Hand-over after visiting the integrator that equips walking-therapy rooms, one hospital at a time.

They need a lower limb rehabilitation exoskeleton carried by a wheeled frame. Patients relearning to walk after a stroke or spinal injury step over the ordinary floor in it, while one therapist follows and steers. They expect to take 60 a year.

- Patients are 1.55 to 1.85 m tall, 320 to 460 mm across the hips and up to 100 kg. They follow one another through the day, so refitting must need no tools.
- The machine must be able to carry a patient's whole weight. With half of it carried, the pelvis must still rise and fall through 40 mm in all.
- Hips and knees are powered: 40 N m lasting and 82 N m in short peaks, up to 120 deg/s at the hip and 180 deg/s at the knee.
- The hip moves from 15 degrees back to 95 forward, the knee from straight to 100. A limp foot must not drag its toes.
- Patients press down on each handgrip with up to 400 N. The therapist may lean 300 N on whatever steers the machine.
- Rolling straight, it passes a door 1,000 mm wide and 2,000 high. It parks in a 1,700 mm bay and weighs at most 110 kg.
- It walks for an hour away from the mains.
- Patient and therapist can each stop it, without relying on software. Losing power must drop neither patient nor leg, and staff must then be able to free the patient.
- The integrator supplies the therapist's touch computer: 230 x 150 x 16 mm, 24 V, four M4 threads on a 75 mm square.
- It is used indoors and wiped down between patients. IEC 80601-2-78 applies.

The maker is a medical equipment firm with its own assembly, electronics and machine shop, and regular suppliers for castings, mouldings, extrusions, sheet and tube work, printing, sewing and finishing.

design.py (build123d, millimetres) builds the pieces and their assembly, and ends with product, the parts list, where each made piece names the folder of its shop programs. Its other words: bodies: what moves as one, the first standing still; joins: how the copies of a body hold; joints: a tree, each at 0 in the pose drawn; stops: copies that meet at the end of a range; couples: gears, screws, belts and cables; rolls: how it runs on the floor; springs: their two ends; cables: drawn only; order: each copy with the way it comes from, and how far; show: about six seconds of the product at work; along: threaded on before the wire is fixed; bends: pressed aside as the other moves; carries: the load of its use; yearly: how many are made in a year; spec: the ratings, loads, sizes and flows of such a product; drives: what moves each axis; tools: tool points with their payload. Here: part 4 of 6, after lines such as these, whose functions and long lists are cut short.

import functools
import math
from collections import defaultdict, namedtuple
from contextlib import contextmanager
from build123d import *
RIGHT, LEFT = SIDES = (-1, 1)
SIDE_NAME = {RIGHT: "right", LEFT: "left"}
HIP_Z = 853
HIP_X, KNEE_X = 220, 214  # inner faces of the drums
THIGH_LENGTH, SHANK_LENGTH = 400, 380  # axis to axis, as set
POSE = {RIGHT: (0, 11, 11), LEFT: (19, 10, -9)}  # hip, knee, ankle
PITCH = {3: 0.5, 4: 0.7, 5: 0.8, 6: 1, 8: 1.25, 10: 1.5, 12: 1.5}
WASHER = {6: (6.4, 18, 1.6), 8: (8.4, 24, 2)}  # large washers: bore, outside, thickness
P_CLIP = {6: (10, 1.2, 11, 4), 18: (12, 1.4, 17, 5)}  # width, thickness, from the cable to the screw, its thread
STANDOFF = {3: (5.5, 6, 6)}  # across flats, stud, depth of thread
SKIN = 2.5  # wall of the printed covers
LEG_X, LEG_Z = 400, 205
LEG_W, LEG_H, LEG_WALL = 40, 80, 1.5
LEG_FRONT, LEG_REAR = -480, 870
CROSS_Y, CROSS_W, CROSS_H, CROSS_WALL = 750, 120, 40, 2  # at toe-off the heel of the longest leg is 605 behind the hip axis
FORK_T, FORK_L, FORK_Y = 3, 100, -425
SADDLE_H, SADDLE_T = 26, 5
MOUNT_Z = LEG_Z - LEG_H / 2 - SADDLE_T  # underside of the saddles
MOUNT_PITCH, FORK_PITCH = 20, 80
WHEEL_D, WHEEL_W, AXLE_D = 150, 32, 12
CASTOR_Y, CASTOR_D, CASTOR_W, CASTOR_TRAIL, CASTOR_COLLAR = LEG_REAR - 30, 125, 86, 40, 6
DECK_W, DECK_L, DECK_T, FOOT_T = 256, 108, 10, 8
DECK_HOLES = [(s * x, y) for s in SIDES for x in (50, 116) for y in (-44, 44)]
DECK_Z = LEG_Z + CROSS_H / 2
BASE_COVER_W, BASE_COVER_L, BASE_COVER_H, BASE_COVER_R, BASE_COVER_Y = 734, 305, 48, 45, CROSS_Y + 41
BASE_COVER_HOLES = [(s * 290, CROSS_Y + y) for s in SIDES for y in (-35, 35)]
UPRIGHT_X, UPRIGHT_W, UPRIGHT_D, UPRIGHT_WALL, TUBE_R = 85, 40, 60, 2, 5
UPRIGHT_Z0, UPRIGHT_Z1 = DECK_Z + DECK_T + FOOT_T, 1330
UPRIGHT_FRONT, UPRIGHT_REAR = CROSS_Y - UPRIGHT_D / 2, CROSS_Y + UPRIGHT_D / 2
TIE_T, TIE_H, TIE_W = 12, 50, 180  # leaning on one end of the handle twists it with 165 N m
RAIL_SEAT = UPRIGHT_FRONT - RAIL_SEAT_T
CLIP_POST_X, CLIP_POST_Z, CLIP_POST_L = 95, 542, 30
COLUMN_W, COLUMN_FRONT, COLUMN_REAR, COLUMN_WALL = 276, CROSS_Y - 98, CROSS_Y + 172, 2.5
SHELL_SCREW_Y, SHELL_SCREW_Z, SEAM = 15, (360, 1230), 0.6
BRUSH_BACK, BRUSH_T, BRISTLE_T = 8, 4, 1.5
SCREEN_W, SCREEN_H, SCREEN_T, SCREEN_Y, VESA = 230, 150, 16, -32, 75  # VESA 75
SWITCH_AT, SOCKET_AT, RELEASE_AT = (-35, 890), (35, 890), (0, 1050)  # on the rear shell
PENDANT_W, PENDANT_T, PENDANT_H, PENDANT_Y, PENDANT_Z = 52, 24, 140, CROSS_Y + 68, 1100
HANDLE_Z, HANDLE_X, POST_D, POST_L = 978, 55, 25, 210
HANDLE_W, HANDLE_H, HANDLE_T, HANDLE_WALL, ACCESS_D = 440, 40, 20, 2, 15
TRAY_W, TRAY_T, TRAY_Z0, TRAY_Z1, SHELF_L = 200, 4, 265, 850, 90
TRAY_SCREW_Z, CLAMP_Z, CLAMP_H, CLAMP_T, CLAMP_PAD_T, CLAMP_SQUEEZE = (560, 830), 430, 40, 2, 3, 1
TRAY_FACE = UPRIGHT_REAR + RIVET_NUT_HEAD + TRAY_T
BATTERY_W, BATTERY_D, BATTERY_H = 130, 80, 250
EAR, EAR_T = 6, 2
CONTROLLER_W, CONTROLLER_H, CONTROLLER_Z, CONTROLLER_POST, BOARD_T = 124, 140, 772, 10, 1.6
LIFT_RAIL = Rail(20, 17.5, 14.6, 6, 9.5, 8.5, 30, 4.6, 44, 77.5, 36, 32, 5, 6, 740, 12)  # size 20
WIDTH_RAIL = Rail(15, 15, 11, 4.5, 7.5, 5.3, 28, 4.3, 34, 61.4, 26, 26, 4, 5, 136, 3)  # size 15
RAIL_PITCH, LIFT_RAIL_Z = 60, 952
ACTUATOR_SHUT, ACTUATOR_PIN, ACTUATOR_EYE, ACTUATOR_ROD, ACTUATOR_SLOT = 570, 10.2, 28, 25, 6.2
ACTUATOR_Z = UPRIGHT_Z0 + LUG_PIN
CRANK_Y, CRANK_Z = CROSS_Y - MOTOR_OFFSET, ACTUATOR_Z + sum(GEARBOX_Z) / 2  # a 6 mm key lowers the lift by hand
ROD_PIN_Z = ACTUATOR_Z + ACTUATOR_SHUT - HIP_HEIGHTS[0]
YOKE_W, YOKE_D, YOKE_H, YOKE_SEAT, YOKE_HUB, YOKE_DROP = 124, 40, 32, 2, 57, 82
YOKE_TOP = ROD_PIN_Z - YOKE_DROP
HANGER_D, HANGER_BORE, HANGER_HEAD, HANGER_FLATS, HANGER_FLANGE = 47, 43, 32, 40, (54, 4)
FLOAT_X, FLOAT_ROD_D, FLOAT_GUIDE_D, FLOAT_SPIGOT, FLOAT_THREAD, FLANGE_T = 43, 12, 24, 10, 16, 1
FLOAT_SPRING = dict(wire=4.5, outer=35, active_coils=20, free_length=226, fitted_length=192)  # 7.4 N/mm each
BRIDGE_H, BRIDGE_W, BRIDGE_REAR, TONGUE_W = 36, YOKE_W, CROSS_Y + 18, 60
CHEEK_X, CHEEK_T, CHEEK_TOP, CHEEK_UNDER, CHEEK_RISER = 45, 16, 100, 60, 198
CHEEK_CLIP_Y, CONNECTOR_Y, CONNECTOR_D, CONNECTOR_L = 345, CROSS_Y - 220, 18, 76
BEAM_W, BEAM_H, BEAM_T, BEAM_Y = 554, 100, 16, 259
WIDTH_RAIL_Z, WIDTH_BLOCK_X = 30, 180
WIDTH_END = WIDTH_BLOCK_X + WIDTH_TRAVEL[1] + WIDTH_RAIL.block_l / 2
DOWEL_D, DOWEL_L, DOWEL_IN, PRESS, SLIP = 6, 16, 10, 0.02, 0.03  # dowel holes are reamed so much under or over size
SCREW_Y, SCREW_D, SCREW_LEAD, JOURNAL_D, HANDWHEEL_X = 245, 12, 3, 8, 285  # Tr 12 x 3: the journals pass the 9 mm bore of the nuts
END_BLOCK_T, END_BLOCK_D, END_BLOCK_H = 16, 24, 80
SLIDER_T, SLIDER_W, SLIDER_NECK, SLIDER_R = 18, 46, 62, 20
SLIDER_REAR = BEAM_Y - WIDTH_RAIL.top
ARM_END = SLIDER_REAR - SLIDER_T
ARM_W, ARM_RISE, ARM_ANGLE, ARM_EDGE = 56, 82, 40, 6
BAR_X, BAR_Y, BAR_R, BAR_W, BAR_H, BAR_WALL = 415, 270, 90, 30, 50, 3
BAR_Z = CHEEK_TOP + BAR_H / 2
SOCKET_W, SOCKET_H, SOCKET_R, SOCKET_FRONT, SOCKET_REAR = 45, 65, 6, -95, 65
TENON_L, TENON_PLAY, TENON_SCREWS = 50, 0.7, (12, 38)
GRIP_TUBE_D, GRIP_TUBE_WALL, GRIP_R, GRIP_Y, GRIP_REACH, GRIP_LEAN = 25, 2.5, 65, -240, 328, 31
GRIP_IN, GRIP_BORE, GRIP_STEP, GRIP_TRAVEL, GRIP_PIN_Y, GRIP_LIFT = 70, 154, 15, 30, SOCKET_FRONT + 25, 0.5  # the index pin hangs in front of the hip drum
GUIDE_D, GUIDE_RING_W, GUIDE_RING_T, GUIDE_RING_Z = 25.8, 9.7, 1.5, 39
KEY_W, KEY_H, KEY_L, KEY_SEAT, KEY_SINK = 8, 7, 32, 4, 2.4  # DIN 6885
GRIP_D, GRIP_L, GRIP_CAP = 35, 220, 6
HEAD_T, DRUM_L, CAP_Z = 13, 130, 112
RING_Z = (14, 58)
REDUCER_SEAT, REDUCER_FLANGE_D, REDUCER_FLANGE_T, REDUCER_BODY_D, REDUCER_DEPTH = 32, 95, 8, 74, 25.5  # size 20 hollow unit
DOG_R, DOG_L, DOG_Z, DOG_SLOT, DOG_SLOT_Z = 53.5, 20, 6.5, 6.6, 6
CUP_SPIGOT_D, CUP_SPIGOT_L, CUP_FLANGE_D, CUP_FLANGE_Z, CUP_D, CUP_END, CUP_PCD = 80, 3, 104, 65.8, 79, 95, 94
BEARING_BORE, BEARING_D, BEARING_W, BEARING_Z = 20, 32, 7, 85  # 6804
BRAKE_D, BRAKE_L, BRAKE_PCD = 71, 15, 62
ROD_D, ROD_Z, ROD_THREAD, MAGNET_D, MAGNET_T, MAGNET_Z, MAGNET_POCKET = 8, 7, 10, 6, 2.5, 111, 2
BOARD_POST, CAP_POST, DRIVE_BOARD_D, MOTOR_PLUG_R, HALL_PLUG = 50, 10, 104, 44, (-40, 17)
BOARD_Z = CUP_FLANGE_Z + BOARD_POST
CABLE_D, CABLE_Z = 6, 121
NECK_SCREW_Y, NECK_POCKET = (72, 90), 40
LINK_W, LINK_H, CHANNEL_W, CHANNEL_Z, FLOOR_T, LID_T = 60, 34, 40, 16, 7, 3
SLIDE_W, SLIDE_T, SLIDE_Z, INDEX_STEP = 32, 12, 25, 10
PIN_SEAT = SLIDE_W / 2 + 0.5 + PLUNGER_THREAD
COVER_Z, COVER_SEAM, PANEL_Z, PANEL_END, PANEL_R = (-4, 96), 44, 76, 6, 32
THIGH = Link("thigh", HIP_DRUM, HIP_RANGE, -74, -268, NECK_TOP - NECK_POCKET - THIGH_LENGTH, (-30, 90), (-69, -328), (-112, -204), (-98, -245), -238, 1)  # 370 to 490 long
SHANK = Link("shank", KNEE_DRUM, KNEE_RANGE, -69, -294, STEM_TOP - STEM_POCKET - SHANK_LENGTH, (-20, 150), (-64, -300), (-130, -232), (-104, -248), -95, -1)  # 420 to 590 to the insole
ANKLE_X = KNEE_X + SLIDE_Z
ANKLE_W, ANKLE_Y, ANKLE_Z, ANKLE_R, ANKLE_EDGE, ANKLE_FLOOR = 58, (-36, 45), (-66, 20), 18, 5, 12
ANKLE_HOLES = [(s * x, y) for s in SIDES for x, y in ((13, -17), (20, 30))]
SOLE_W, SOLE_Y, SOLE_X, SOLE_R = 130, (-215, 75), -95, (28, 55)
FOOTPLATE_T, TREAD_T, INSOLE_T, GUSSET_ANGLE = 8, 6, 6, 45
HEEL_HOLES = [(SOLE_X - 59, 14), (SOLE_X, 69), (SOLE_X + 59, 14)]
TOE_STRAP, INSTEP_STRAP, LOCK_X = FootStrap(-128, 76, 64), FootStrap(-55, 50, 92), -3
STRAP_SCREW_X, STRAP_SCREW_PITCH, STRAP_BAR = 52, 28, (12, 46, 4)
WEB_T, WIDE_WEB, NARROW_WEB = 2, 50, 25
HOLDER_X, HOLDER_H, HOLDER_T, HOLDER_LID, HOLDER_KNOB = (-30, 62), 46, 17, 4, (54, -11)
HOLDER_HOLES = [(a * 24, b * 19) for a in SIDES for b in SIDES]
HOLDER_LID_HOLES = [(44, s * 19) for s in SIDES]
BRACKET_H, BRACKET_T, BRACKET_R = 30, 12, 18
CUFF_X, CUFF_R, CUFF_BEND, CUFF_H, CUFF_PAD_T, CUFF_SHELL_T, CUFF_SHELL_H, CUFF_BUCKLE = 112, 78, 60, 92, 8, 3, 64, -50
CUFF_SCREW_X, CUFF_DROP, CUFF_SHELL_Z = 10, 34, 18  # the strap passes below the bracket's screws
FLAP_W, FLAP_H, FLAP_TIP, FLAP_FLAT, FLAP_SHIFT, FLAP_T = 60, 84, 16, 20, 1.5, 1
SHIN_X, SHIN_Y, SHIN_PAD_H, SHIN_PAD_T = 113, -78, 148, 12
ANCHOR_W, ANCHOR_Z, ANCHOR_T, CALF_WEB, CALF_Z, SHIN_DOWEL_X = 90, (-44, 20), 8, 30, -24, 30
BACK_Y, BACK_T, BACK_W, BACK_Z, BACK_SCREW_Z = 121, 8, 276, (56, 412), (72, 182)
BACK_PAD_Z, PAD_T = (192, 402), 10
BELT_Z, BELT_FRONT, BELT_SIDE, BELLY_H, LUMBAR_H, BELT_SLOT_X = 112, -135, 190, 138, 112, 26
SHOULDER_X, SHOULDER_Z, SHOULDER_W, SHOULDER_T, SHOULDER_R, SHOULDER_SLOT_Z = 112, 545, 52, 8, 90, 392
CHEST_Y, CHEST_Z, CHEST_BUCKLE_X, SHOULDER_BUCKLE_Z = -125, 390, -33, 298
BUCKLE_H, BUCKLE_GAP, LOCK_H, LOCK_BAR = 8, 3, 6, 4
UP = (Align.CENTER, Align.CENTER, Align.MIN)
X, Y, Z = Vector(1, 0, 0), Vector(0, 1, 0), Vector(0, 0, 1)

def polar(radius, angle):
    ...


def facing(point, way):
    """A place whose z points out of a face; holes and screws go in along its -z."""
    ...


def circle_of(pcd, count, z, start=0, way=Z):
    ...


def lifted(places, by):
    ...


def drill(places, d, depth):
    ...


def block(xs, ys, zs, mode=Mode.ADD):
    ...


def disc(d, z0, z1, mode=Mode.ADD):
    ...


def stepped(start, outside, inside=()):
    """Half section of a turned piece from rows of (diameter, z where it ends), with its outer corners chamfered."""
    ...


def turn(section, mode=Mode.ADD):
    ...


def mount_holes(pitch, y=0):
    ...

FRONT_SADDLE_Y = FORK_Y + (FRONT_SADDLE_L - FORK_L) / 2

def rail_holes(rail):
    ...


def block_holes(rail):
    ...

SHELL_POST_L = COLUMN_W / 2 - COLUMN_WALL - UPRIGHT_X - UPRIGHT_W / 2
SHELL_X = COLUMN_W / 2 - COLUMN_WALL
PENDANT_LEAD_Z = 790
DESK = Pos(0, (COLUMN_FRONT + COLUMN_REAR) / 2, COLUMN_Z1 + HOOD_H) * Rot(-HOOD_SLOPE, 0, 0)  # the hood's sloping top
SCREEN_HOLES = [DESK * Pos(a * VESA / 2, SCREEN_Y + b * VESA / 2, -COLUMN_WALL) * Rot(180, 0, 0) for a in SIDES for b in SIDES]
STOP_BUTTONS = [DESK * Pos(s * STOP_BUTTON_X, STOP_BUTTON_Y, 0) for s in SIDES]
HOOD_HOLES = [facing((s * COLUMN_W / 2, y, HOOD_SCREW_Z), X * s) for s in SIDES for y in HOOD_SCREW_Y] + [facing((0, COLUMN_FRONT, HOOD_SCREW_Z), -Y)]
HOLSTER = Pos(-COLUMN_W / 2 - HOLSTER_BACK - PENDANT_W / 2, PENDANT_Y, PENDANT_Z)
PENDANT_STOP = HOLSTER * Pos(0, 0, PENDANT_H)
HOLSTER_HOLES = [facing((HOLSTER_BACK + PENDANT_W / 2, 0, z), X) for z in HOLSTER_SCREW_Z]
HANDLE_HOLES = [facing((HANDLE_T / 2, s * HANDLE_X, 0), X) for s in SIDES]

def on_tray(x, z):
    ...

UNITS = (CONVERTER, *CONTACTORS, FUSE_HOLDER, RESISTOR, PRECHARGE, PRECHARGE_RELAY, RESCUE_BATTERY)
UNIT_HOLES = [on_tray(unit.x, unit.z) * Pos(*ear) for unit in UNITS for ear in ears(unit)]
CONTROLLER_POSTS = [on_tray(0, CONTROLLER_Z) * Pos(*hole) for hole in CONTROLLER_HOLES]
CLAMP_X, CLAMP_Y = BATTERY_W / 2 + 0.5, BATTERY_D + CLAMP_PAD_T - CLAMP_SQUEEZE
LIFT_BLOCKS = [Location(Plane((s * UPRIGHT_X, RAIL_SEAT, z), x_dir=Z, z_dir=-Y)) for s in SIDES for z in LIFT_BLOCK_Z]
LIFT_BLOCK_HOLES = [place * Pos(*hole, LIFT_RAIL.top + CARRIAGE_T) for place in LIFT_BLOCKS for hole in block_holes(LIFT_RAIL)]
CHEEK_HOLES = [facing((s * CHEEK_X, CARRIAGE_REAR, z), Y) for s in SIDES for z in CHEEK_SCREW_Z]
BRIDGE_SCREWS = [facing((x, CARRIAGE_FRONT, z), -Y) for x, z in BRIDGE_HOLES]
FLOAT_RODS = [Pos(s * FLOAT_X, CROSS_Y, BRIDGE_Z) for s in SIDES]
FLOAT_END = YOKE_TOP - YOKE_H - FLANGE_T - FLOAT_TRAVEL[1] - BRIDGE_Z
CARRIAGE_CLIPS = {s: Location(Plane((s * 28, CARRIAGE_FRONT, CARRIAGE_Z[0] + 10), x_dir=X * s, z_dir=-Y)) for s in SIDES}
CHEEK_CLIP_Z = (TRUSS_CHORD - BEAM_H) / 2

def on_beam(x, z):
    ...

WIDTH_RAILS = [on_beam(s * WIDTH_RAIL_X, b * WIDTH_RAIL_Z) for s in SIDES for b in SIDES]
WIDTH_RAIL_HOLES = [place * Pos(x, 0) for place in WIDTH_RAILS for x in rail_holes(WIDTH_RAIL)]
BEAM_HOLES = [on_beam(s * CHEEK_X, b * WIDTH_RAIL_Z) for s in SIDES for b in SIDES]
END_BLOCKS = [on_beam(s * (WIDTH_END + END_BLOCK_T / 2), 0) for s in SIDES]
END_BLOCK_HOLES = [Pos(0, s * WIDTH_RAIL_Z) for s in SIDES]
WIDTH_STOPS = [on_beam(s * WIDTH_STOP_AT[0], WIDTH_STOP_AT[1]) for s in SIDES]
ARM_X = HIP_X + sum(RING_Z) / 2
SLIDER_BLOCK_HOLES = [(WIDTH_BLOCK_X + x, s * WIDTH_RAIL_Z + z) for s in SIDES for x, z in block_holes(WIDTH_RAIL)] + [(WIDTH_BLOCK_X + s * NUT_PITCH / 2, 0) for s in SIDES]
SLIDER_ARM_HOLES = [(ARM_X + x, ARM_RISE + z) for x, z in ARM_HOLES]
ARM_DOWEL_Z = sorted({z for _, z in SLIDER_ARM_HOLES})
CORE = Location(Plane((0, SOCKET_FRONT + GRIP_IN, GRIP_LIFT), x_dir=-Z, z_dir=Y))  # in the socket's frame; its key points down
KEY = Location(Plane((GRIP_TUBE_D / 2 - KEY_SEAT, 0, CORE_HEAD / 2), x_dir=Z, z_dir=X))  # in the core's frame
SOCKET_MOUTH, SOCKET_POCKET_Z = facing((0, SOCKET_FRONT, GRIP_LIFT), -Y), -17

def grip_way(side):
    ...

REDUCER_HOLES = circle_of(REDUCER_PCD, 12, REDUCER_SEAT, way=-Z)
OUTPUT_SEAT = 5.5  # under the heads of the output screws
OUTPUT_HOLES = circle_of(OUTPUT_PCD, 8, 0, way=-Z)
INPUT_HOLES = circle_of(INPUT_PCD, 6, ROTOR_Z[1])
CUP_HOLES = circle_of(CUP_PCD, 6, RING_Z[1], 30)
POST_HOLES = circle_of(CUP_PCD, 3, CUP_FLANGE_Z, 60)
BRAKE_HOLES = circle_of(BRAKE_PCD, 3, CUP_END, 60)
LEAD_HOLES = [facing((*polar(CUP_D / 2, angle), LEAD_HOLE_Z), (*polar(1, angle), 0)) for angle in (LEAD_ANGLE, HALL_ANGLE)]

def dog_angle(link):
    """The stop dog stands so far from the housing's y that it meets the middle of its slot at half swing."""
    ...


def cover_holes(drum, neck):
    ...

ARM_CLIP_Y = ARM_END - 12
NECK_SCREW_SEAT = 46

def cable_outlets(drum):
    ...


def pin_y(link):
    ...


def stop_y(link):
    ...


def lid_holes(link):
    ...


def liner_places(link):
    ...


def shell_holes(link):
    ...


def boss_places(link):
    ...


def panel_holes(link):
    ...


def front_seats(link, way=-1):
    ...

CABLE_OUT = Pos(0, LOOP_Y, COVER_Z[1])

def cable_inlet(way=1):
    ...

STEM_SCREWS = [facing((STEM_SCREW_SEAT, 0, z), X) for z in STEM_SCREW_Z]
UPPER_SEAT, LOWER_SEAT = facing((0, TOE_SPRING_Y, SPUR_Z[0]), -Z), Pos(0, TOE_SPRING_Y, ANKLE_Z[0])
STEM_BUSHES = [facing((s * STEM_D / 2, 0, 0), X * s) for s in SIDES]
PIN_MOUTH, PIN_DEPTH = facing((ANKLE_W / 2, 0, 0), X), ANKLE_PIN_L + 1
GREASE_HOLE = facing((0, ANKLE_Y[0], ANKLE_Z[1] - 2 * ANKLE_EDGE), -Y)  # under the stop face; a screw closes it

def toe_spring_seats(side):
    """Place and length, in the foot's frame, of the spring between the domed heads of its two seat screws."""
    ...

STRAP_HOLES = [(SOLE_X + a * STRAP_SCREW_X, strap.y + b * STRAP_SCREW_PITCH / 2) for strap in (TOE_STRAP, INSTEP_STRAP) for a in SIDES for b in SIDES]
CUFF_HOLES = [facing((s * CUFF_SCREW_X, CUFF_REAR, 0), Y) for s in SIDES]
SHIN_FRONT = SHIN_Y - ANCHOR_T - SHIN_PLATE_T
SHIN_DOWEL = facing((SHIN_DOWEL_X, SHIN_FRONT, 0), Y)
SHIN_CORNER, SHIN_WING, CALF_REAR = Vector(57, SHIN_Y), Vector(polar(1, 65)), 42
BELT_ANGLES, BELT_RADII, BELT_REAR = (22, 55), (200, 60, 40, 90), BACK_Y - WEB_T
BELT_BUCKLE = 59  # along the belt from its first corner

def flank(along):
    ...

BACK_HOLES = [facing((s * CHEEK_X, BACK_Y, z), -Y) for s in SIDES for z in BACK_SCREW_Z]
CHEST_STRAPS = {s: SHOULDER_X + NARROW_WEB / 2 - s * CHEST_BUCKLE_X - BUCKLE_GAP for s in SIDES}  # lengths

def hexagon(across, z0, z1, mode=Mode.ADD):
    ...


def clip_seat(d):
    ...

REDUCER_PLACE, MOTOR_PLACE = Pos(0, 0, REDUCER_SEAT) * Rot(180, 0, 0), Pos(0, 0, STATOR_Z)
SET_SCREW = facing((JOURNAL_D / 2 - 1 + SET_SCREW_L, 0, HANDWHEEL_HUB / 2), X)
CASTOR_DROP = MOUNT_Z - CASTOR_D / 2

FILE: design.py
def make_main_switch():
    with BuildPart() as switch:
        block((-9.5, 9.5), (-6.35, 6.35), (-11, 0))
        block((-3.9, 3.9), (-2.4, 2.4), (-17.1, -11))
        block((-10.5, 10.5), (-7.5, 7.5), (0, 2))
        with BuildSketch(Plane.XZ):
            Polygon((-8.3, 2), (8.3, 2), (8.3, 5.1), (-8.3, 3.1), align=None)
        extrude(amount=5, both=True)
    return switch.part


def make_charge_socket():
    with BuildPart() as socket:
        turn(stepped(-7.5, [(16, -2.5), (19, 0), (16, 11.5)]))
        disc(13.2, -7.5, 11.5, Mode.SUBTRACT)
        block((-1.1, 1.1), (6, 7.2), (0, 11.5), Mode.SUBTRACT)  # for the plug's key
    return socket.part


def make_socket_insert():
    with BuildPart() as insert:
        disc(13.2, -7.5, 1)
        drill(circle_of(7.6, 3, 1, 150), 2, 8.5)
    return insert.part


def make_socket_pins():
    with BuildPart() as pins:
        with Locations(*circle_of(7.6, 3, -12, 150)):
            Cylinder(1, 21.5, align=UP)
        drill(circle_of(7.6, 3, -12, 150, -Z), 1.3, 4)
    return pins.part


def make_socket_nut():
    with BuildPart() as nut:
        hexagon(18, 2, 4)
        disc(16.08, 2, 4, Mode.SUBTRACT)
    return nut.part


# ---- buckles: the back on z = 0, the strap along x
def make_buckle(web):
    width, length = web + 6, web / 2 + 37
    with BuildPart() as buckle:
        with BuildSketch():
            RectangleRounded(length, width, 3)
            with Locations(*[(-length / 8, s * width * 0.58) for s in SIDES]):
                Ellipse(length / 7, width / 5, mode=Mode.SUBTRACT)
            with Locations(*[(s * (length / 2 - 5.5), 0) for s in SIDES]):
                Rectangle(4, web + 1, mode=Mode.SUBTRACT)
        extrude(amount=BUCKLE_H)
        block((length / 8, length / 8 + 0.6), (-width, width), (BUCKLE_H - 1.5, BUCKLE_H), Mode.SUBTRACT)
    return buckle.part


def make_adjuster(web, under=0):
    """under: how far its bars stand off the back, where the strap is drawn threaded."""
    with BuildPart() as frame:
        with BuildSketch():
            RectangleRounded(web / 2 + 10, web + 8, 4)
            with GridLocations(web / 4 - 1 + LOCK_BAR, 0, 2, 1):
                RectangleRounded(web / 4 - 1, web + 1, 1, mode=Mode.SUBTRACT)
        extrude(amount=LOCK_H + under)
        if under:
            Box(2 * web, web + 1, under, align=UP, mode=Mode.SUBTRACT)
    return frame.part


# ======================================================================== assembly: places, bodies and the fitter's order
AT, BODIES, JOINS, ORDER = defaultdict(list), defaultdict(list, frame=[]), [], []
BENCHES = [ORDER]
HERE, HIPS = Pos(0, 0, 0), Pos(0, 0, HIP_Z)


def xyz(point):
    return [round(c, 3) + 0 for c in Vector(point)]


def point(frame, local=(0, 0, 0)):
    return xyz((frame * Pos(local)).position)


def way(frame, local):
    return xyz((frame * Pos(local)).position - frame.position)


def copy(body, name, place):
    AT[name].append(place)
    BODIES[body].append(f"{name}-{len(AT[name])}")
    return BODIES[body][-1]


def join(first, **kinds):
    JOINS.extend([first, other, kind] for kind, others in kinds.items() for other in ([others] if isinstance(others, str) else others))


def step(copies, frame=HERE, *moves):
    """The moves lead from the place outward, in the frame given; "tied" or "wound" stands for webbing that has no way in."""
    entry = {"put": list(copies)}
    if moves and isinstance(moves[0], str):
        entry["in_place"] = moves[0]
    elif len(moves) == 1:
        entry.update({"from": way(frame, moves[0].normalized()), "travel": round(moves[0].length, 1)})
    elif moves:
        entry["path"] = [way(frame, move) for move in moves]
    BENCHES[-1].append(entry)


def put(body, name, place, *moves, **joins):
    piece = copy(body, name, place)
    step([piece], place, *moves)
    join(piece, **joins)
    return piece


def screw(body, name, places, travel=40):
    """Screws, nuts, washers and standoffs; those that go in the same way share a step."""
    lots = defaultdict(list)
    for place in places:
        lots[tuple(way(place, Z))].append(copy(body, name, place))
    for direction, copies in lots.items():
        step(copies, HERE, Vector(direction) * travel)
    return [piece for copies in lots.values() for piece in copies]


@contextmanager
def group(name, frame, *moves):
    """What is built aside, and then comes in by these moves."""
    BENCHES.append([])
    yield
    ORDER.append({"group": name, "steps": BENCHES.pop()})
    step([f"@{name}"], frame, *moves)


def within(frame, places, by=0):
    return [frame * place for place in lifted(places, by)]


def named(side, part):
    return f"{SIDE_NAME[side]} {part}"


def handed(side, name):
    return named(side, name).capitalize()


def index_plunger(body, pin_body, place, name="Plunger"):
    pair = copy(body, f"{name} body", place), copy(pin_body, f"{name} pin", place)
    step(pair, place, Z * 50)
    return pair


# ---- base
def front_axle(side):
    return Pos(side * LEG_X, FORK_Y, WHEEL_D / 2) * Rot(0, side * 90, 0)


def castor(side):
    return Pos(side * LEG_X, CASTOR_Y, MOUNT_Z)


def build_base():
    middle = put("frame", "Deck tube", Pos(0, CROSS_Y, LEG_Z))
    deck = put("frame", "Deck", Pos(0, CROSS_Y, DECK_Z), Z * 30, weld=middle)
    cross = {}
    for side in SIDES:
        bulkhead = put("frame", "Bulkhead", Pos(side * DECK_W / 2, CROSS_Y, LEG_Z) * Rot(0, side * 90, 0), Z * 30, weld=[middle, deck])
        cross[side] = put("frame", "Cross tube", Pos(0, CROSS_Y, LEG_Z) * Rot(0, 0, 90 - side * 90), X * 30, weld=bulkhead)
    for x, y in BASE_COVER_HOLES:
        put("frame", "Cover post", Pos(x, y, LEG_Z), Z * 80, weld=cross[LEFT if x > 0 else RIGHT])
    legs = {}
    for side in SIDES:
        legs[side] = put("frame", "Base leg", Pos(side * LEG_X, (LEG_FRONT + LEG_REAR) / 2, LEG_Z), X * side * 60, weld=cross[side])
        put("frame", "Front saddle", Pos(side * LEG_X, FRONT_SADDLE_Y, MOUNT_Z), Z * -50, weld=legs[side])
        with group(named(side, "rear saddle"), HERE, Z * -50):
            saddle = put("frame", "Rear saddle", castor(side), weld=legs[side])
            put("frame", "Weld nut", castor(side) * Pos(0, 0, SADDLE_T), Z * 40, weld=saddle)
    for name, up in (("Lower base cover", -1), ("Upper base cover", 1)):
        put("frame", name, Pos(0, BASE_COVER_Y, LEG_Z) * Rot(0, 90 - up * 90, 0), Z * 80)
        screw("frame", "Button screw M5x8", [facing((x, y, LEG_Z + up * BASE_COVER_H), Z * up) for x, y in BASE_COVER_HOLES])
    for side in SIDES:
        for y, turn_by in ((LEG_FRONT, 90), (LEG_REAR, -90)):
            put("frame", "Leg plug", Pos(side * LEG_X, y, LEG_Z) * Rot(turn_by, 0, 0), Z * 30, glue=legs[side])
        fork, axle, wheel = Pos(side * LEG_X, FORK_Y, MOUNT_Z), front_axle(side), named(side, "wheel")
        for half in (0, 180):
            put("frame", "Fork half", fork * Rot(0, 0, half), Z * -30)
        screw("frame", "Button screw M6x8", within(fork, mount_holes(FORK_PITCH), FORK_T), 130)
        step([copy(wheel, "Tyre", axle), copy(wheel, "Wheel centre", axle), copy("frame", "Wheel sleeve", axle)], HERE, Z * -130)
        screw("frame", "Hex bolt M12x55", [axle * Pos(0, 0, -LEG_W / 2 - FORK_T) * Rot(180, 0, 0)], 70)
        screw("frame", "Dome nut M12", [axle * Pos(0, 0, LEG_W / 2 + FORK_T)])
        step([copy("frame", "Castor stem", castor(side)), copy(named(side, "castor"), "Castor body", castor(side)),
              copy(named(side, "castor wheels"), "Castor wheels", castor(side) * Pos(0, CASTOR_TRAIL, -CASTOR_DROP) * Rot(0, 90, 0))], HERE, Z * -30)


# ---- column
def shell_posts(side):
    return [facing((side * (UPRIGHT_X + UPRIGHT_W / 2), CROSS_Y + s * SHELL_SCREW_Y, z), X * side) for s in SIDES for z in SHELL_SCREW_Z]


def pin_bolt(body, name, centre, width, head):
    screw(body, name, [facing(centre + head * width / 2, head)], 90)
    screw(body, "Lock nut M10", [facing(centre - head * width / 2, -head)])


def by_screw(place, d):
    """Where a P-clip lies whose screw stands at this place."""
    return place * Pos(P_CLIP[d][2], 0, 0) * Rot(0, 0, 180)


def cable_clip(body, place):
    put(body, "Cable clip", by_screw(place, CABLE_D), Z * 20)
    screw(body, "Button screw M4x10", lifted([place], clip_seat(CABLE_D)))


def clip_post(side):
    return Location(Plane((side * CLIP_POST_X, UPRIGHT_FRONT, CLIP_POST_Z), x_dir=X * side, z_dir=-Y))


def side_clip(side, x, y, z):
    """On an outer face, with the cable below the screw."""
    return HIPS * Location(Plane((side * x, y, z), x_dir=-Z, z_dir=X * side))


def cheek_clip(side, y):
    return side_clip(side, CHEEK_X + CHEEK_T / 2, y, CHEEK_CLIP_Z)


def arm_clip(side):
    return side_clip(side, HIP_X + RING_Z[1], ARM_CLIP_Y, ARM_RISE)


def in_clip(place, d=CABLE_D):
    return (place * Pos(P_CLIP[d][2], 0, d / 2 + P_CLIP[d][1])).position


ACTUATOR = Pos(0, CROSS_Y, ACTUATOR_Z)
YOKE, ROD_PIN = (HIPS * Pos(0, CROSS_Y, z) for z in (YOKE_TOP, ROD_PIN_Z))
HANDLE_POSTS = [facing((s * HANDLE_X, UPRIGHT_REAR + TIE_T, HANDLE_Z), Y) for s in SIDES]


def build_column():
    with group("column", HERE, Z * 60):
        foot = put("frame", "Column foot", Pos(0, CROSS_Y, UPRIGHT_Z0 - FOOT_T))
        put("frame", "Actuator lug", ACTUATOR * Rot(90, 0, 0), Y * 30, weld=foot)
        uprights = [put("frame", "Upright", Pos(side * UPRIGHT_X, CROSS_Y, 0), Z * 60, weld=foot) for side in SIDES]
        for side, upright in zip(SIDES, uprights):
            put("frame", "Rail strip", Pos(side * UPRIGHT_X, UPRIGHT_FRONT, 0), Y * -30, weld=upright)
            put("frame", "Clip post", clip_post(side), Z * 20, weld=upright)
            for place in shell_posts(side):
                put("frame", "Shell post", place, Z * 20, weld=upright)
        put("frame", "Column head", Pos(0, CROSS_Y, UPRIGHT_Z1), Z * 30, weld=uprights)
        put("frame", "Column tie", Pos(0, UPRIGHT_REAR, HANDLE_Z) * Rot(-90, 0, 0), Z * 60, weld=uprights)
    for side, upright in zip(SIDES, uprights):
        for z in (CLAMP_Z, *TRAY_SCREW_Z):
            put("frame", "Rivet nut", facing((side * UPRIGHT_X, UPRIGHT_REAR, z), Y), Z * 20, crimp=upright)  # drawn without the collar that folds behind the wall
    screw("frame", "Cap screw M8x16", [Pos(x, CROSS_Y + y, UPRIGHT_Z0) for x, y in DECK_HOLES])
    for place in HANDLE_POSTS:
        put("frame", "Handle post", place, Z * 30)
    screw("frame", "Button screw M10x30", [place * Pos(0, 0, -TIE_T) * Rot(180, 0, 0) for place in HANDLE_POSTS], 100)
    for side in SIDES:
        rail = Location(Plane((side * UPRIGHT_X, RAIL_SEAT, LIFT_RAIL_Z), x_dir=Z, z_dir=-Y))
        put("frame", "Lift rail", rail, Z * 60)
        screw("frame", "Cap screw M5x16", [rail * Pos(x, 0, LIFT_RAIL.height - LIFT_RAIL.sink) for x in rail_holes(LIFT_RAIL)])
        cable_clip("frame", clip_post(side) * Pos(0, 0, CLIP_POST_L))
    for place in within(HIPS, LIFT_BLOCKS):
        put("carriage", "Lift block", place, X * (UPRIGHT_Z1 + 60 - place.position.Z))
    with group("lift", HERE, Z * 30, Y * -150):
        step([copy("frame", "Actuator housing", ACTUATOR), copy("frame", "Actuator motor", ACTUATOR), copy("yoke", "Actuator rod", ROD_PIN)])
        with group("float", HERE, Z * 150):
            hanger = put("yoke", "Yoke hanger", ROD_PIN)
            yoke = put("yoke", "Lift yoke", YOKE, Z * 140, glue=hanger)
            for side in SIDES:
                put("yoke", "Float bush", YOKE * Pos(side * FLOAT_X, 0, -YOKE_SEAT), Z * 30, press=yoke)
                put("yoke", "Float bush", YOKE * facing((side * FLOAT_X, 0, -YOKE_H), -Z), Z * 30, press=yoke)
            for rod in within(HIPS, FLOAT_RODS):
                stem = put("carriage", "Float rod", rod, Z * 80)
                put("carriage", "Spring guide", rod, Z * 150, glue=stem)
                put("carriage", "Float spring", rod * Pos(0, 0, -FLOAT_SPRING["fitted_length"]), Z * 220)
            put("carriage", "Spring bridge", HIPS, Z * 30)
            screw("carriage", "Cap screw M6x40", within(HIPS, FLOAT_RODS, BRIDGE_H), 70)
            ends = [rod * facing((0, 0, FLOAT_END), -Z) for rod in within(HIPS, FLOAT_RODS)]
            screw("carriage", "Float washer", ends)
            screw("carriage", "Cap screw M6x12", lifted(ends, WASHER[6][2]))
        pin_bolt("yoke", "Button screw M10x55", ROD_PIN.position, HANGER_FLATS, Y)
    pin_bolt("frame", "Load pin", ACTUATOR.position, ACTUATOR_EYE, -Y)
    with group("carriage", HERE, Y * -80):
        put("carriage", "Carriage plate", HIPS)
        for side in SIDES:
            cheek = put("carriage", "Cheek", HIPS * Pos(side * CHEEK_X, 0, 0), Y * -60)
            put("carriage", "Dowel 6x16", HIPS * on_beam(side * CHEEK_X, 0) * Pos(0, 0, -BEAM_T - DOWEL_IN), Z * 170, press=cheek)
        screw("carriage", "Cap screw M8x25", within(HIPS, CHEEK_HOLES))
    screw("carriage", "Cap screw M5x16", within(HIPS, LIFT_BLOCK_HOLES))
    screw("carriage", "Cap screw M8x25", within(HIPS, BRIDGE_SCREWS))
    for side in SIDES:
        cable_clip("carriage", HIPS * CARRIAGE_CLIPS[side])


CONTROLLER = on_tray(0, CONTROLLER_Z) * Pos(0, 0, CONTROLLER_POST)
UNIT_NAMES = dict(zip(UNITS, ("Converter", "Contactor", "Contactor", "Fuse holder", "Brake resistor", "Precharge resistor", "Precharge relay", "Rescue battery")))
SWITCH, CHARGE_SOCKET = (Location(Plane((x, y, z), x_dir=X, z_dir=Y)) for (x, z), y in ((SWITCH_AT, COLUMN_REAR), (SOCKET_AT, COLUMN_REAR - COLUMN_WALL)))
RELEASE = Location(Plane((RELEASE_AT[0], COLUMN_REAR, RELEASE_AT[1]), x_dir=X, z_dir=Y))
SCREEN = DESK * Pos(0, SCREEN_Y, 0)


def build_electrics():
    put("frame", "Tray", HERE, Y * 60)
    screw("frame", "Button screw M5x20", [facing((s * UPRIGHT_X, TRAY_FACE, z), Y) for s in SIDES for z in TRAY_SCREW_Z])
    put("frame", "Battery", Pos(0, TRAY_FACE + BATTERY_D / 2, TRAY_Z0), Y * 120)
    with group("battery clamp", HERE, Y * 120):
        clamp = put("frame", "Battery clamp", Pos(0, TRAY_FACE, CLAMP_Z))
        put("frame", "Battery pad", Pos(0, TRAY_FACE + CLAMP_Y, CLAMP_Z) * Rot(90, 0, 0), Z * 100, glue=clamp)
    screw("frame", "Button screw M5x20", [facing((s * UPRIGHT_X, TRAY_FACE + CLAMP_T, CLAMP_Z), Y) for s in SIDES], 100)
    for unit, name in UNIT_NAMES.items():
        put("frame", name, on_tray(unit.x, unit.z), Z * 120)
    screw("frame", "Button screw M4x6", lifted(UNIT_HOLES, EAR_T), 100)
    screw("frame", "Standoff M3x10", CONTROLLER_POSTS, 100)
    put("frame", "Controller board", CONTROLLER, Z * 100)
    screw("frame", "Button screw M3x6", lifted(CONTROLLER_POSTS, CONTROLLER_POST + BOARD_T), 100)


def close_column():
    front = put("frame", "Front shell", HERE, Y * (100 - CROSS_Y))
    put("frame", "Hole plug", facing((-COLUMN_W / 2, CRANK_Y, CRANK_Z), -X), Z * 20, snap=front)
    for side in SIDES:
        put("frame", "Brush strip", Pos(side * CHEEK_X, COLUMN_FRONT - BRUSH_T / 2, 0) * Rot(0, 0, 90 - side * 90), X * 110, glue=front)
    with group("rear shell", HERE, Y * 290):
        shell = put("frame", "Rear shell", HERE)
        put("frame", "Main switch", SWITCH, Z * 30, snap=shell)
        socket = [copy("frame", name, CHARGE_SOCKET) for name in ("Charge socket", "Socket insert", "Socket pins")]
        step(socket, CHARGE_SOCKET, Z * -200)
        join(socket[0], press=socket[1])
        screw("frame", "Socket nut", [CHARGE_SOCKET * Pos(0, 0, COLUMN_WALL - 2)])
        step([copy("frame", "Release body", RELEASE), copy("brake release", "Release button", RELEASE)], RELEASE, Z * 50)
        put("frame", "Release nut", RELEASE * Pos(0, 0, 2 - COLUMN_WALL), Z * -200)
        put("frame", "Cable gland", facing((-COLUMN_W / 2, PENDANT_Y, PENDANT_LEAD_Z), -X), Z * 30)
        screw("frame", "Gland nut", [facing((-SHELL_X, PENDANT_Y, PENDANT_LEAD_Z), X)])
        holster = put("frame", "Holster", HOLSTER, X * -30)
        screw("frame", "Tapping screw 2.9x9.5", within(HOLSTER, HOLSTER_HOLES, COLUMN_WALL))
    screw("frame", "Button screw M5x8", lifted(shell_posts(RIGHT) + shell_posts(LEFT), SHELL_POST_L + COLUMN_WALL))
    with group("hood", HERE, Z * 80):
        put("frame", "Hood", HERE)
        put("frame", "Screen", SCREEN, Z * 40)
        screw("frame", "Button screw M4x8", SCREEN_HOLES, 110)
        for side, place in zip(SIDES, STOP_BUTTONS):
            step([copy("frame", "Stop body", place), copy(named(side, "stop"), "Stop head", place)], place, Z * 50)
            put("frame", "Stop nut", place * Pos(0, 0, 2 - COLUMN_WALL), Z * -80)
            put("frame", "Stop contacts", place, Z * -80)
    screw("frame", "Tapping screw 2.9x9.5", HOOD_HOLES)
    pendant = copy("frame", "Pendant", HOLSTER), copy("pendant stop", "Pendant stop", PENDANT_STOP)
    step(pendant, HOLSTER, Z * 70)
    join(pendant[0], rests=holster)
    handle = Pos(0, UPRIGHT_REAR + TIE_T + POST_L + HANDLE_T / 2, HANDLE_Z) * Rot(0, 0, 90)
    tube = put("frame", "Push handle", handle, X * 30)
    screw("frame", "Button screw M8x16", lifted(HANDLE_POSTS, POST_L + HANDLE_WALL), 50)
    for place in within(handle, HANDLE_HOLES):
        put("frame", "Hole plug", place, Z * 20, snap=tube)
    for side in SIDES:
        put("frame", "Handle plug", handle * Pos(0, side * HANDLE_W / 2, 0) * Rot(-side * 90, 0, 0), Z * 30, glue=tube)


# ---- pelvis
WIDTH_SCREW = HIPS * Pos(0, SCREW_Y, 0) * Rot(0, 90, 0)


def build_pelvis():
    with group("pelvis", HERE, Y * -DOWEL_IN, Z * -180):
        beam = put("carriage", "Pelvis beam", HIPS)
        for place in within(HIPS, WIDTH_RAILS):
            put("carriage", "Width rail", place, Z * 30)
        screw("carriage", "Cap screw M4x22", within(HIPS, WIDTH_RAIL_HOLES, WIDTH_RAIL.height - WIDTH_RAIL.sink))
        for place in within(HIPS, WIDTH_STOPS, -BEAM_T):
            put("carriage", "Dowel 6x24", place, Z * 40, press=beam)
        for side in SIDES:
            for z in (-WIDTH_RAIL_Z, WIDTH_RAIL_Z):
                put(named(side, "pelvis"), "Width block", HIPS * on_beam(side * WIDTH_BLOCK_X, z), X * side * 160)
        nuts = [copy(named(side, "pelvis"), "Width nut", HIPS * Pos(side * WIDTH_BLOCK_X, SCREW_Y, 0)) for side in SIDES]
        step([copy("width screw", "Width screw", WIDTH_SCREW), *nuts], HERE, Y * -60)
        for side, place in zip(SIDES, within(HIPS, END_BLOCKS)):
            with group(named(side, "screw bearing"), HERE, X * side * 70):
                bearing = put("carriage", "Screw bearing", place)
                put("carriage", "Screw bush", HIPS * facing((side * WIDTH_END, SCREW_Y, 0), X * -side), Z * 30, press=bearing)
            screw("carriage", "Cap screw M5x30", within(place, END_BLOCK_HOLES, END_BLOCK_D - 6), 50)
        put("width screw", "Handwheel", WIDTH_SCREW * Pos(0, 0, HANDWHEEL_X), Z * 40)
        screw("width screw", "Set screw M5x8", [WIDTH_SCREW * Pos(0, 0, HANDWHEEL_X) * SET_SCREW], 60)
        for side in SIDES:
            body, front = named(side, "pelvis"), SLIDER_REAR - SLIDER_T
            put(body, "Pelvis slider", HIPS * Pos(0, front + SLIDER_T / 2, 0) * Rot(0, 0, 90 - side * 90), Y * side * -30)
            screw(body, "Cap screw M4x22", [HIPS * facing((side * x, front, z), -Y) for x, z in SLIDER_BLOCK_HOLES])
    screw("carriage", "Cap screw M8x30", within(HIPS, BEAM_HOLES), 150)
    for side in SIDES:
        cable_clip("carriage", cheek_clip(side, CHEEK_CLIP_Y))
        place = cheek_clip(side, CONNECTOR_Y)
        with group(named(side, "leg connector"), place, Z * 40):
            clip = put("carriage", "Connector clip", by_screw(place, CONNECTOR_D))
            put("carriage", "Leg connector", facing(in_clip(place, CONNECTOR_D), Y), Z * 60, clamp=clip)
        screw("carriage", "Button screw M5x14", lifted([place], clip_seat(CONNECTOR_D)))


# ---- legs
Leg = namedtuple("Leg", "thigh knee shank ankle foot")


def leg_frames(hip, knee, ankle):
    thigh = HIPS * Rot(-hip, 0, 0)
    shank = thigh * Pos(0, 0, -THIGH_LENGTH) * Rot(knee, 0, 0)
    return Leg(thigh, thigh * Pos(0, 0, -THIGH_LENGTH), shank, shank * Pos(0, 0, -SHANK_LENGTH), shank * Pos(0, 0, -SHANK_LENGTH) * Rot(-ankle, 0, 0))


def joint_frame(side, x):
    return Location(Plane((side * x, 0, 0), x_dir=Y * side, z_dir=X * side))


def rearward(side, angle):
    """Turns a joint frame's x to so many degrees above the rear."""
    return Rot(0, 0, 90 - side * (90 - angle))


LEGS = {side: leg_frames(*POSE[side]) for side in SIDES}
Drive = namedtuple("Drive", "name fixed rotor moving housing stack link")
DRIVES = {}
for side, leg in LEGS.items():
    hip, knee = joint_frame(side, HIP_X), joint_frame(side, KNEE_X)
    DRIVES[side, THIGH] = Drive("hip", named(side, "pelvis"), named(side, "hip rotor"), named(side, "thigh"), HIPS * hip, HIPS * hip * rearward(side, 0), leg.thigh * hip)
    DRIVES[side, SHANK] = Drive("knee", named(side, "lower thigh"), named(side, "knee rotor"), named(side, "shank"), leg.knee * knee, leg.knee * knee * rearward(side, 60), leg.shank * knee)
SETTINGS = {}  # for each length setting: plunger body, pin, slide bar, stop screw, lid

def build_link(side, link):
    drive, name = DRIVES[side, link], link.name.capitalize()
    frame, body, lower = drive.link, drive.moving, named(side, f"lower {link.name}")
    with group(named(side, f"{link.name} link"), frame, Z * -130):
        put(body, f"{name} link", frame)
        for place in within(frame, liner_places(link)):
            put(body, "Slide liner", place, Z * 40)
        lid = put(body, f"{name} lid", frame * Pos(0, 0, LINK_H), Z * 30)
        screw(body, "Button screw M4x10", within(frame, lid_holes(link), LID_T))
        bar = put(lower, f"{name} slide", frame * Pos(0, 0, SLIDE_Z) * Rot(0, 90 - side * 90, 0), Y * -260)
        stop, = screw(lower, "Cap screw M6x12", [frame * Pos(0, stop_y(link), SLIDE_Z + SLIDE_T / 2)])
        rod = put(body, "Encoder rod", frame, Z * 40)
        screw(body, "Cap screw M4x10", [frame * facing((0, 0, 4), -Z)])
        put(body, "Encoder magnet", frame * Pos(0, 0, MAGNET_Z), Z * 20, glue=rod)
    screw(body, "Cap screw M4x12", within(frame, OUTPUT_HOLES, -OUTPUT_SEAT))
    SETTINGS[side, link] = dict(bar=bar, stop=stop, lid=lid)


def build_drive(side, link, housing, neck):
    drive = DRIVES[side, link]
    fixed, rotor, stack, label = drive.fixed, drive.rotor, drive.stack, named(side, drive.name)
    dog = 90 + side * dog_angle(link) * (-1 if link is THIGH else 1)
    put(fixed, "Hardened dowel 6x20", drive.housing * Pos(*polar(DOG_R, dog), DOG_Z), Z * -40, press=housing)
    step([copy(fixed, "Reducer housing", stack * REDUCER_PLACE), copy(drive.moving, "Reducer output", drive.link * REDUCER_PLACE), copy(rotor, "Reducer input", stack * REDUCER_PLACE)], stack, Z * -80)
    screw(fixed, "Cap screw M3x16", within(stack, REDUCER_HOLES, REDUCER_FLANGE_T))
    shaft = put(rotor, "Rotor shaft", stack, Z * 30)
    screw(rotor, "Cap screw M3x18", within(stack, INPUT_HOLES), 60)
    put(rotor, "Motor rotor", stack * MOTOR_PLACE, Z * 60, glue=shaft)
    seat = stack * Pos(0, 0, BEARING_Z)
    rings = copy(rotor, "Bearing inner ring", seat), copy(fixed, "Bearing outer ring", seat)
    step(rings, stack, Z * 40)
    join(rings[0], press=shaft)
    put(fixed, "Wave washer", seat * Pos(0, 0, BEARING_W), Z * 40)
    with group(f"{label} motor", stack, Z * 70):
        cup = put(fixed, "Motor cup", stack)
        stator = copy(fixed, "Motor stator", stack * MOTOR_PLACE)
        step([stator, copy(fixed, "Motor windings", stack * MOTOR_PLACE)], stack, Z * -40)
        join(stator, glue=cup)
        for hole in LEAD_HOLES:
            put(fixed, "Cable bush", stack * hole, Z * 30, press=cup)
    screw(fixed, "Cap screw M4x16", within(stack, CUP_HOLES, CUP_FLANGE_Z - RING_Z[1]), 70)
    step([copy(fixed, "Brake body", stack), copy(rotor, "Brake disc", stack)], stack, Z * 30)
    screw(fixed, "Cap screw M3x20", within(stack, BRAKE_HOLES, BRAKE_L))
    put(rotor, "Encoder ring", stack, Z * 20, glue=shaft)
    screw(fixed, "Standoff M3x50", within(stack, POST_HOLES), 70)
    put(fixed, "Drive board", stack * Pos(0, 0, BOARD_Z), Z * 30)
    screw(fixed, "Standoff M3x10", within(stack, POST_HOLES, BOARD_POST + BOARD_T))
    cover = drive.housing * Rot(0, 0, -side * neck)
    put(fixed, f"{drive.name.capitalize()} cover", cover, Z * 130)
    screw(fixed, "Button screw M3x8", within(cover, cover_holes(link.drum, 90)))
    with group(f"{label} cap", stack, Z * 40):
        cap = put(fixed, f"{drive.name.capitalize()} cap", stack)
        for outlet in cable_outlets(link.drum):
            put(fixed, "Strain relief", stack * outlet, Z * 20, snap=cap)
    screw(fixed, "Button screw M3x8", within(stack, POST_HOLES, DRUM_L - CUP_FLANGE_Z))
    build_link(side, link)


def plunger_place(side, link):
    return DRIVES[side, link].link * facing((side * PIN_SEAT, pin_y(link), SLIDE_Z), X * side)


def cover_link(side, link):
    drive = DRIVES[side, link]
    frame, body = drive.link, drive.moving
    SETTINGS[side, link]["plunger"] = index_plunger(body, named(side, f"{link.name} pin"), plunger_place(side, link))
    put(body, handed(side, f"{link.name} inner shell"), frame, Z * -80)
    screw(body, "Button screw M4x10", within(frame, shell_holes(link), -COVER_Z[0]))
    screw(body, "Button screw M3x20", within(frame, front_seats(link, -side)))
    with group(named(side, f"{link.name} cover"), frame, Z * 110):
        shell = put(body, handed(side, f"{link.name} outer shell"), frame)
        white = put(body, handed(side, "thigh panel") if link is THIGH else "Shank panel", frame, Z * 50)
        screw(body, "Tapping screw 2.9x9.5", within(frame, panel_holes(link), SKIN), 60)
        if link is THIGH:
            for wall, place in ((shell, cable_inlet(side)), (white, CABLE_OUT)):
                put(body, "Strain relief", frame * place, Z * 20, snap=wall)
    screw(body, "Tapping screw 2.9x9.5", within(frame, boss_places(link), 3), 80)


def cuff_frame(side, link, x):
    return (LEGS[side].thigh if link is THIGH else LEGS[side].shank) * Pos(side * x, 0, link.cuff) * Rot(0, 90 - side * 90, 0)


def hold_bracket(side, link, name, cuff):
    drive = DRIVES[side, link]
    body, seat = drive.moving, drive.link * Pos(0, link.cuff, 0)
    holder = seat * Rot(0, 0, 90 - side * link.cuff_way * 90)
    put(body, "Cuff holder", holder, Z * -40)
    put(body, "Holder lid", holder * Pos(0, 0, -HOLDER_T), Z * -30)
    for length, holes in ((30, HOLDER_HOLES), (14, HOLDER_LID_HOLES)):
        screw(body, f"Button screw M4x{length}", [holder * facing((*hole, -HOLDER_T - HOLDER_LID), -Z) for hole in holes])
    bracket = put(body, name, cuff, Y * link.cuff_way * 130)  # it slides 30 mm in four settings, of which one is drawn
    knob = seat * facing((side * link.cuff_way * HOLDER_KNOB[0], HOLDER_H / 2, HOLDER_KNOB[1]), Y)
    put(body, "Thumb screw", knob, Z * 13, Vector(way(knob.inverse() * seat, Z)) * -40)
    return bracket


def on_strap(frame, at, along, out):
    return frame * Location(Plane(at, x_dir=along, z_dir=out))


def build_cuffs(side):
    body, cuff = named(side, "thigh"), cuff_frame(side, THIGH, CUFF_X)
    hold_bracket(side, THIGH, "Thigh bracket", cuff)
    upright, ring = (LEGS[side].thigh * Pos(side * CUFF_X, 0, THIGH.cuff - CUFF_DROP) * Rot(0, flip, 0) for flip in (0, 90 - side * 90))
    put(body, "Cuff shell", upright, Y * -200)
    put(body, "Thigh anchor", upright, Y * -120)
    screw(body, "Button screw M5x20", within(cuff, CUFF_HOLES, BRACKET_T))
    strap = put(body, "Thigh strap", ring, "threaded")
    pad = put(body, "Thigh pad", ring, "wound", glue=strap)
    put(body, handed(side, "cuff flap"), upright * Rot(0, 0, side * (CUFF_BUCKLE + 90)) * Pos(-side * FLAP_SHIFT, -CUFF_R, 0), "wound", glue=pad)  # by a hot-melt film under its inner half
    put(body, "Cuff buckle", on_strap(ring, polar(CUFF_R + 2 * FLAP_T + WEB_T, CUFF_BUCKLE), polar(1, CUFF_BUCKLE + 90), polar(1, CUFF_BUCKLE)), Z * 40, sew=strap)
    body, cuff = named(side, "shank"), cuff_frame(side, SHANK, SHIN_X)
    upright = LEGS[side].shank * Pos(side * SHIN_X, 0, SHANK.cuff)
    bracket = hold_bracket(side, SHANK, "Shin bracket", cuff)
    put(body, "Dowel 6x16", cuff * SHIN_DOWEL * Pos(0, 0, -DOWEL_L / 2), Z * 30, press=bracket)
    put(body, "Shin plate", cuff * Pos(0, SHIN_Y - ANCHOR_T, 0) * Rot(90, 0, 0), Z * -30)
    anchor = put(body, "Calf anchor", upright, Y * 30)
    screw(body, "Button screw M6x22", [cuff * facing((0, SHIN_FRONT - BRACKET_T, 0), -Y)])
    put(body, "Shin pad", cuff, Y * 160, glue=anchor)
    strap = put(body, "Calf strap", upright * Pos(0, 0, CALF_Z), "threaded")
    put(body, "Calf buckle", on_strap(upright, (0, CALF_REAR + WEB_T, CALF_Z), X, Y), Z * 40, sew=strap)


def build_foot(side):
    body, lower = named(side, "foot"), named(side, "lower shank")
    stem, foot = (frame * Pos(side * ANKLE_X, 0, 0) for frame in (LEGS[side].ankle, LEGS[side].foot))
    plate = foot * Pos(0, 0, ANKLE_Z[0] - FOOTPLATE_T / 2)
    flip, top = Rot(0, 90 - side * 90, 0), plate * Pos(side * SOLE_X, 0, FOOTPLATE_T / 2)
    with group(named(side, "foot"), stem, Z * -60):
        housing = put(body, "Ankle housing", foot)
        with group(named(side, "ankle stem"), foot, Z * 50):
            peg = put(lower, "Ankle stem", stem)
            for place in within(stem, STEM_BUSHES):
                put(lower, "Ankle bush", place, Z * 30, press=peg)
            screw(lower, "Button screw M10x12", [stem * UPPER_SEAT])
        put(body, "Dowel 10x55", foot * PIN_MOUTH * Pos(0, 0, -PIN_DEPTH), Z * 70, press=housing)
        screw(body, "Button screw M4x8", [foot * GREASE_HOLE])
        put(body, handed(side, "toe spring"), foot * toe_spring_seats(side)[0], Z * -80)
        with group(named(side, "footplate"), foot, Z * -30):
            sole = put(body, "Footplate", plate * flip)
            screw(body, "Button screw M10x12", [foot * LOWER_SEAT])
        screw(body, "Button screw M6x20", [plate * facing((x, y, -FOOTPLATE_T / 2), -Z) for x, y in ANKLE_HOLES])
        put(body, "Heel cup", top * Pos(-SOLE_X, 0, 0), Z * 30, Y * 90)
        screw(body, "Tapping screw 2.9x16", [plate * facing((side * x, y, -FOOTPLATE_T / 2), -Z) for x, y in HEEL_HOLES])
        for name, strap in (("Instep", INSTEP_STRAP), ("Toe", TOE_STRAP)):
            arch = top * Pos(0, strap.y, 0) * Rot(0, 0, 90 - side * 90)
            flap = put(body, f"{name} flap", arch, "wound")
            put(body, "Strap adjuster", arch * Pos(LOCK_X, 0, strap.height + WEB_T), Z * 60, sew=flap)
            put(body, f"{name} strap", arch, "threaded")
            for s in SIDES:
                put(body, "Strap bar", top * Pos(s * STRAP_SCREW_X, strap.y, WEB_T), Y * -200)
        screw(body, "Button screw M4x14", [plate * facing((side * x, y, -FOOTPLATE_T / 2), -Z) for x, y in STRAP_HOLES])
        put(body, "Tread", plate * Pos(0, 0, -(FOOTPLATE_T + TREAD_T) / 2) * flip, Z * side * -30, glue=sole)
        put(body, "Insole", plate * Pos(0, 0, (FOOTPLATE_T + INSOLE_T) / 2) * flip, Z * side * 8, Y * -300, glue=sole)
    screw(lower, "Cap screw M5x30", within(stem, STEM_SCREWS), 50)


def build_leg(side):
    hip, knee = DRIVES[side, THIGH], DRIVES[side, SHANK]
    with group(named(side, "leg"), HERE, Y * -700):
        arm = put(hip.fixed, handed(side, "pelvis arm"), hip.housing)
        for z in ARM_DOWEL_Z:
            put(hip.fixed, "Dowel 6x16", HIPS * facing((side * ARM_X, ARM_END - DOWEL_IN, z), Y), Z * 30, press=arm)
        cable_clip(hip.fixed, arm_clip(side))
        build_drive(side, THIGH, arm, ARM_ANGLE)
        housing = put(knee.fixed, "Knee housing", knee.housing, Y * -60)
        screw(knee.fixed, "Cap screw M5x30", [knee.housing * Pos(0, y, NECK_SCREW_SEAT) for y in NECK_SCREW_Y], 60)
        build_drive(side, SHANK, housing, 0)
        build_foot(side)
        for link in (THIGH, SHANK):
            cover_link(side, link)
        build_cuffs(side)
    screw(hip.fixed, "Cap screw M6x30", [HIPS * facing((side * x, SLIDER_REAR, z), Y) for x, z in SLIDER_ARM_HOLES], 70)


# ---- arm bar and harness
GRIP_PLUNGERS = {}


def socket_frame(side):
    return HIPS * Pos(side * BAR_X, 0, BAR_Z)


def build_arm_bar():
    put("carriage", "Arm bar", HIPS * Pos(0, 0, BAR_Z), Z * 500)
    tops = [HIPS * Pos(s * CHEEK_X, BAR_Y, BAR_Z + BAR_H / 2) for s in SIDES]
    screw("carriage", "Bar sleeve", lifted(tops, BAR_WALL - BAR_H), 60)
    screw("carriage", "Bar washer", tops)
    screw("carriage", "Cap screw M8x65", lifted(tops, WASHER[8][2]), 90)
    for side in SIDES:
        socket, body = socket_frame(side), named(side, "grip")
        seat = put("carriage", "Grip socket", socket, Y * -70)
        screw("carriage", "Button screw M6x16", [socket * facing((0, SOCKET_REAR + y, -BAR_H / 2), -Z) for y in TENON_SCREWS])
        tip = socket * facing(Vector(0, GRIP_Y, GRIP_LIFT) + grip_way(side) * GRIP_REACH, grip_way(side))
        with group(body, HERE, Y * -130):
            tube = put(body, handed(side, "grip tube"), socket * Pos(0, 0, GRIP_LIFT))
            # the guide ring doesn't pass the bush: the bush goes on the tube first, and a split drift presses it home behind the ring
            put("carriage", "Grip bush", socket * SOCKET_MOUTH, Z * -(GRIP_IN + 10), press=seat)
            put(body, "Grip core", socket * CORE, Z * 80, glue=tube)
            put(body, "Guide ring", socket * CORE * Pos(0, 0, GUIDE_RING_Z), "wound")
            put(body, "Grip", tip, Z * (GRIP_L + 10), glue=tube)
            put(body, "Grip cap", tip, Z * 30, glue=tube)
        put(body, "Grip key", socket * CORE * KEY, Z * 40)
        screw(body, "Cap screw M3x10", [socket * CORE * KEY * Pos(0, 0, KEY_H - KEY_SINK)])
        GRIP_PLUNGERS[side] = index_plunger("carriage", named(side, "grip pin"), socket * facing((0, GRIP_PIN_Y, -SOCKET_H / 2), -Z), "Grip plunger")


def build_harness():
    # webbing runs through its buckles and is set to the wearer; it is drawn at one length and sewn to them
    waist, front = HIPS * Pos(0, 0, BELT_Z), CHEST_Y - WEB_T
    plate = put("carriage", "Back plate", HIPS, Y * -60, Z * 500)
    screw("carriage", "Button screw M6x20", within(HIPS, BACK_HOLES))
    put("carriage", "Back pad", HIPS * Pos(0, BACK_Y, sum(BACK_PAD_Z) / 2) * Rot(90, 0, 0), Z * 60, glue=plate)
    rear = put("carriage", "Rear belt", waist, "threaded")
    put("carriage", "Lumbar pad", waist, "wound", glue=rear)
    belt = put("carriage", "Front belt", waist, "wound")
    pad = put("carriage", "Belly pad", waist, "wound", glue=belt)
    for name in ("Upper binding", "Lower binding"):
        put("carriage", name, waist, "wound", glue=pad)
    chest = []
    for side, name in zip(SIDES, ("Belt adjuster", "Belt buckle")):
        at, out = flank(BELT_BUCKLE), Vector(polar(1, BELT_ANGLES[0] - 90))
        at, out = (Vector(side * v.X, v.Y) for v in (at + out * WEB_T, out))
        put("carriage", name, on_strap(waist, at, Z.cross(out), out), Z * 60, sew=[rear, belt])
        strap = put("carriage", "Shoulder strap", HIPS * Pos(side * SHOULDER_X, 0, 0), "threaded")
        put("carriage", "Shoulder pad", HIPS * Pos(side * SHOULDER_X, 0, 0), "wound", glue=strap)
        lower = put("carriage", handed(side, "side strap"), HIPS, "wound", sew=rear)
        put("carriage", "Harness buckle", on_strap(HIPS, (side * SHOULDER_X, front, SHOULDER_BUCKLE_Z), Z, -Y), Z * 40, sew=[strap, lower])
        middle = CHEST_BUCKLE_X + side * (BUCKLE_GAP + CHEST_STRAPS[side] / 2)
        chest.append(put("carriage", handed(side, "chest strap"), on_strap(HIPS, (middle, front, CHEST_Z), X, -Y), Z * 40, sew=strap))
    put("carriage", "Harness buckle", on_strap(HIPS, (CHEST_BUCKLE_X, front - WEB_T, CHEST_Z), X, -Y), Z * 40, sew=chest)


build_base()
build_column()
build_electrics()
close_column()
build_pelvis()
for side in SIDES:
    build_leg(side)
build_arm_bar()
build_harness()


# ======================================================================== pieces
STEEL, ALLOY, SHEET_ALLOY = "mild steel S235", "aluminium 6061-T6", "aluminium 5052-H32"
WHITE, BLACK, ANODISED, BARE = "#f2f0f4 paint", "#1b1a20 paint", "#232228 anodised aluminium", "aluminium"
MADE = {
    ("structural steel S355", WHITE): "Base leg",
    (STEEL, WHITE): "Cross tube, Deck, Front saddle, Rear saddle, Fork half, Column foot, Actuator lug, Upright, Column head, Column tie, "
                    "Deck tube, Bulkhead, Cover post, Shell post, Clip post, Rail strip",
    ("stainless steel 304", "stainless steel"): "Strap bar, Right grip tube, Left grip tube",
    ("stainless steel 303", "stainless steel"): "Float rod, Rotor shaft",
    ("spring steel", "zinc steel"): "Float spring, Right toe spring, Left toe spring",
    (ALLOY, BARE): "Lift yoke, Yoke hanger, Spring bridge, Carriage plate, Motor cup, Encoder rod, Handle post, Push handle, Thigh slide, Shank slide, Bar sleeve, Grip core, "
                   "Thigh lid, Shank lid",
    (ALLOY, ANODISED): "Cheek, Pelvis beam, Screw bearing, Pelvis slider, Right pelvis arm, Left pelvis arm, Knee housing, Thigh link, Shank link, "
                       "Ankle stem, Ankle housing, Footplate, Cuff holder, Holder lid, Shin plate, Thigh anchor, Calf anchor, Back plate",
    (ALLOY, "#55545c anodised aluminium"): "Grip socket",
    (SHEET_ALLOY, BARE): "Tray, Battery clamp",
    (SHEET_ALLOY, ANODISED): "Thigh bracket, Shin bracket",
    ("aluminium 6063-T6", BLACK): "Arm bar",
    ("ABS", "#34333b plastic"): "Lower base cover, Upper base cover",
    ("ABS V0", "#f2f0f4 plastic"): "Front shell, Rear shell",
    ("ABS", "black plastic"): "Cuff shell",
    ("PA12", WHITE): "Hood, Holster, Right thigh panel, Left thigh panel, Shank panel",
    ("PA12", BLACK): "Hip cover, Hip cap, Knee cover, Knee cap, Right thigh inner shell, Left thigh inner shell, Right thigh outer shell, Left thigh outer shell, "
                     "Right shank inner shell, Left shank inner shell, Right shank outer shell, Left shank outer shell",
    ("PA12", "#34333b plastic"): "Leg plug, Handle plug, Grip cap, Slide liner, Heel cup, Spring guide",
    ("rubber NBR", "black rubber"): "Tread",
    ("foam", "#17161a foam"): "Grip, Insole, Back pad, Battery pad",
    ("fabric", "#17161a fabric"): "Thigh pad, Shin pad, Lumbar pad, Belly pad, Shoulder pad",  # knitted spacer fabric in sealed covers of polyurethane-coated fabric; the straps, webbing and flaps below are coated too
    ("fabric", "#1d1c21 fabric"): "Toe strap, Instep strap, Toe flap, Instep flap, Thigh strap, Calf strap, Rear belt, Front belt, Upper binding, Lower binding, "
                                  "Right side strap, Left side strap, Right chest strap, Left chest strap",
    ("fabric", "#e8e6ee fabric"): "Shoulder strap, Right cuff flap, Left cuff flap",
    ("FR4", "green plastic"): "Controller board, Drive board",
}
STANDARDS = {"Cap screw": "ISO4762", "Button screw": "ISO7380", "Hex bolt": "ISO4017", "Set screw": "ISO4026", "Tapping screw": "TAPPING", "Dowel": "ISO2338", "Lock nut": "ISO7040", "Dome nut": "DIN1587"}


def threads(places, d, depth, male=False, pitch=None):
    return [{"male": male, "d": d, "pitch": pitch or PITCH[d], "from": point(place), "to": point(place, Z * -depth)} for place in places]


def bought(name, material, finish, grams, *thread_lists):
    entry = {"bought": name, "material": material, "finish": finish, "grams": grams}
    return {**entry, "threads": sum(thread_lists, [])} if thread_lists else entry


def bought_standoff(d, length, grams):
    across, stud, depth = STANDOFF[d]
    return bought(f"male-female hexagon standoff M{d} x {length} + {stud}, {across} across flats, brass", "brass", "brass", grams, threads([HERE], d, stud, True), threads([Pos(0, 0, length)], d, depth))


def bought_bush(bore, length, flange, grams, wall=1):
    return bought(f"flanged plain bush {bore} x {bore + 2 * wall:g} x {length}, flange {flange}, plastic", "filled pa6 with solid lubricant", "dark grey plastic", grams)


def bought_block(name, rail, grams):
    return bought(name, "bearing steel", "ground steel", grams, threads([Pos(*hole, rail.top) for hole in block_holes(rail)], rail.thread, rail.deep))
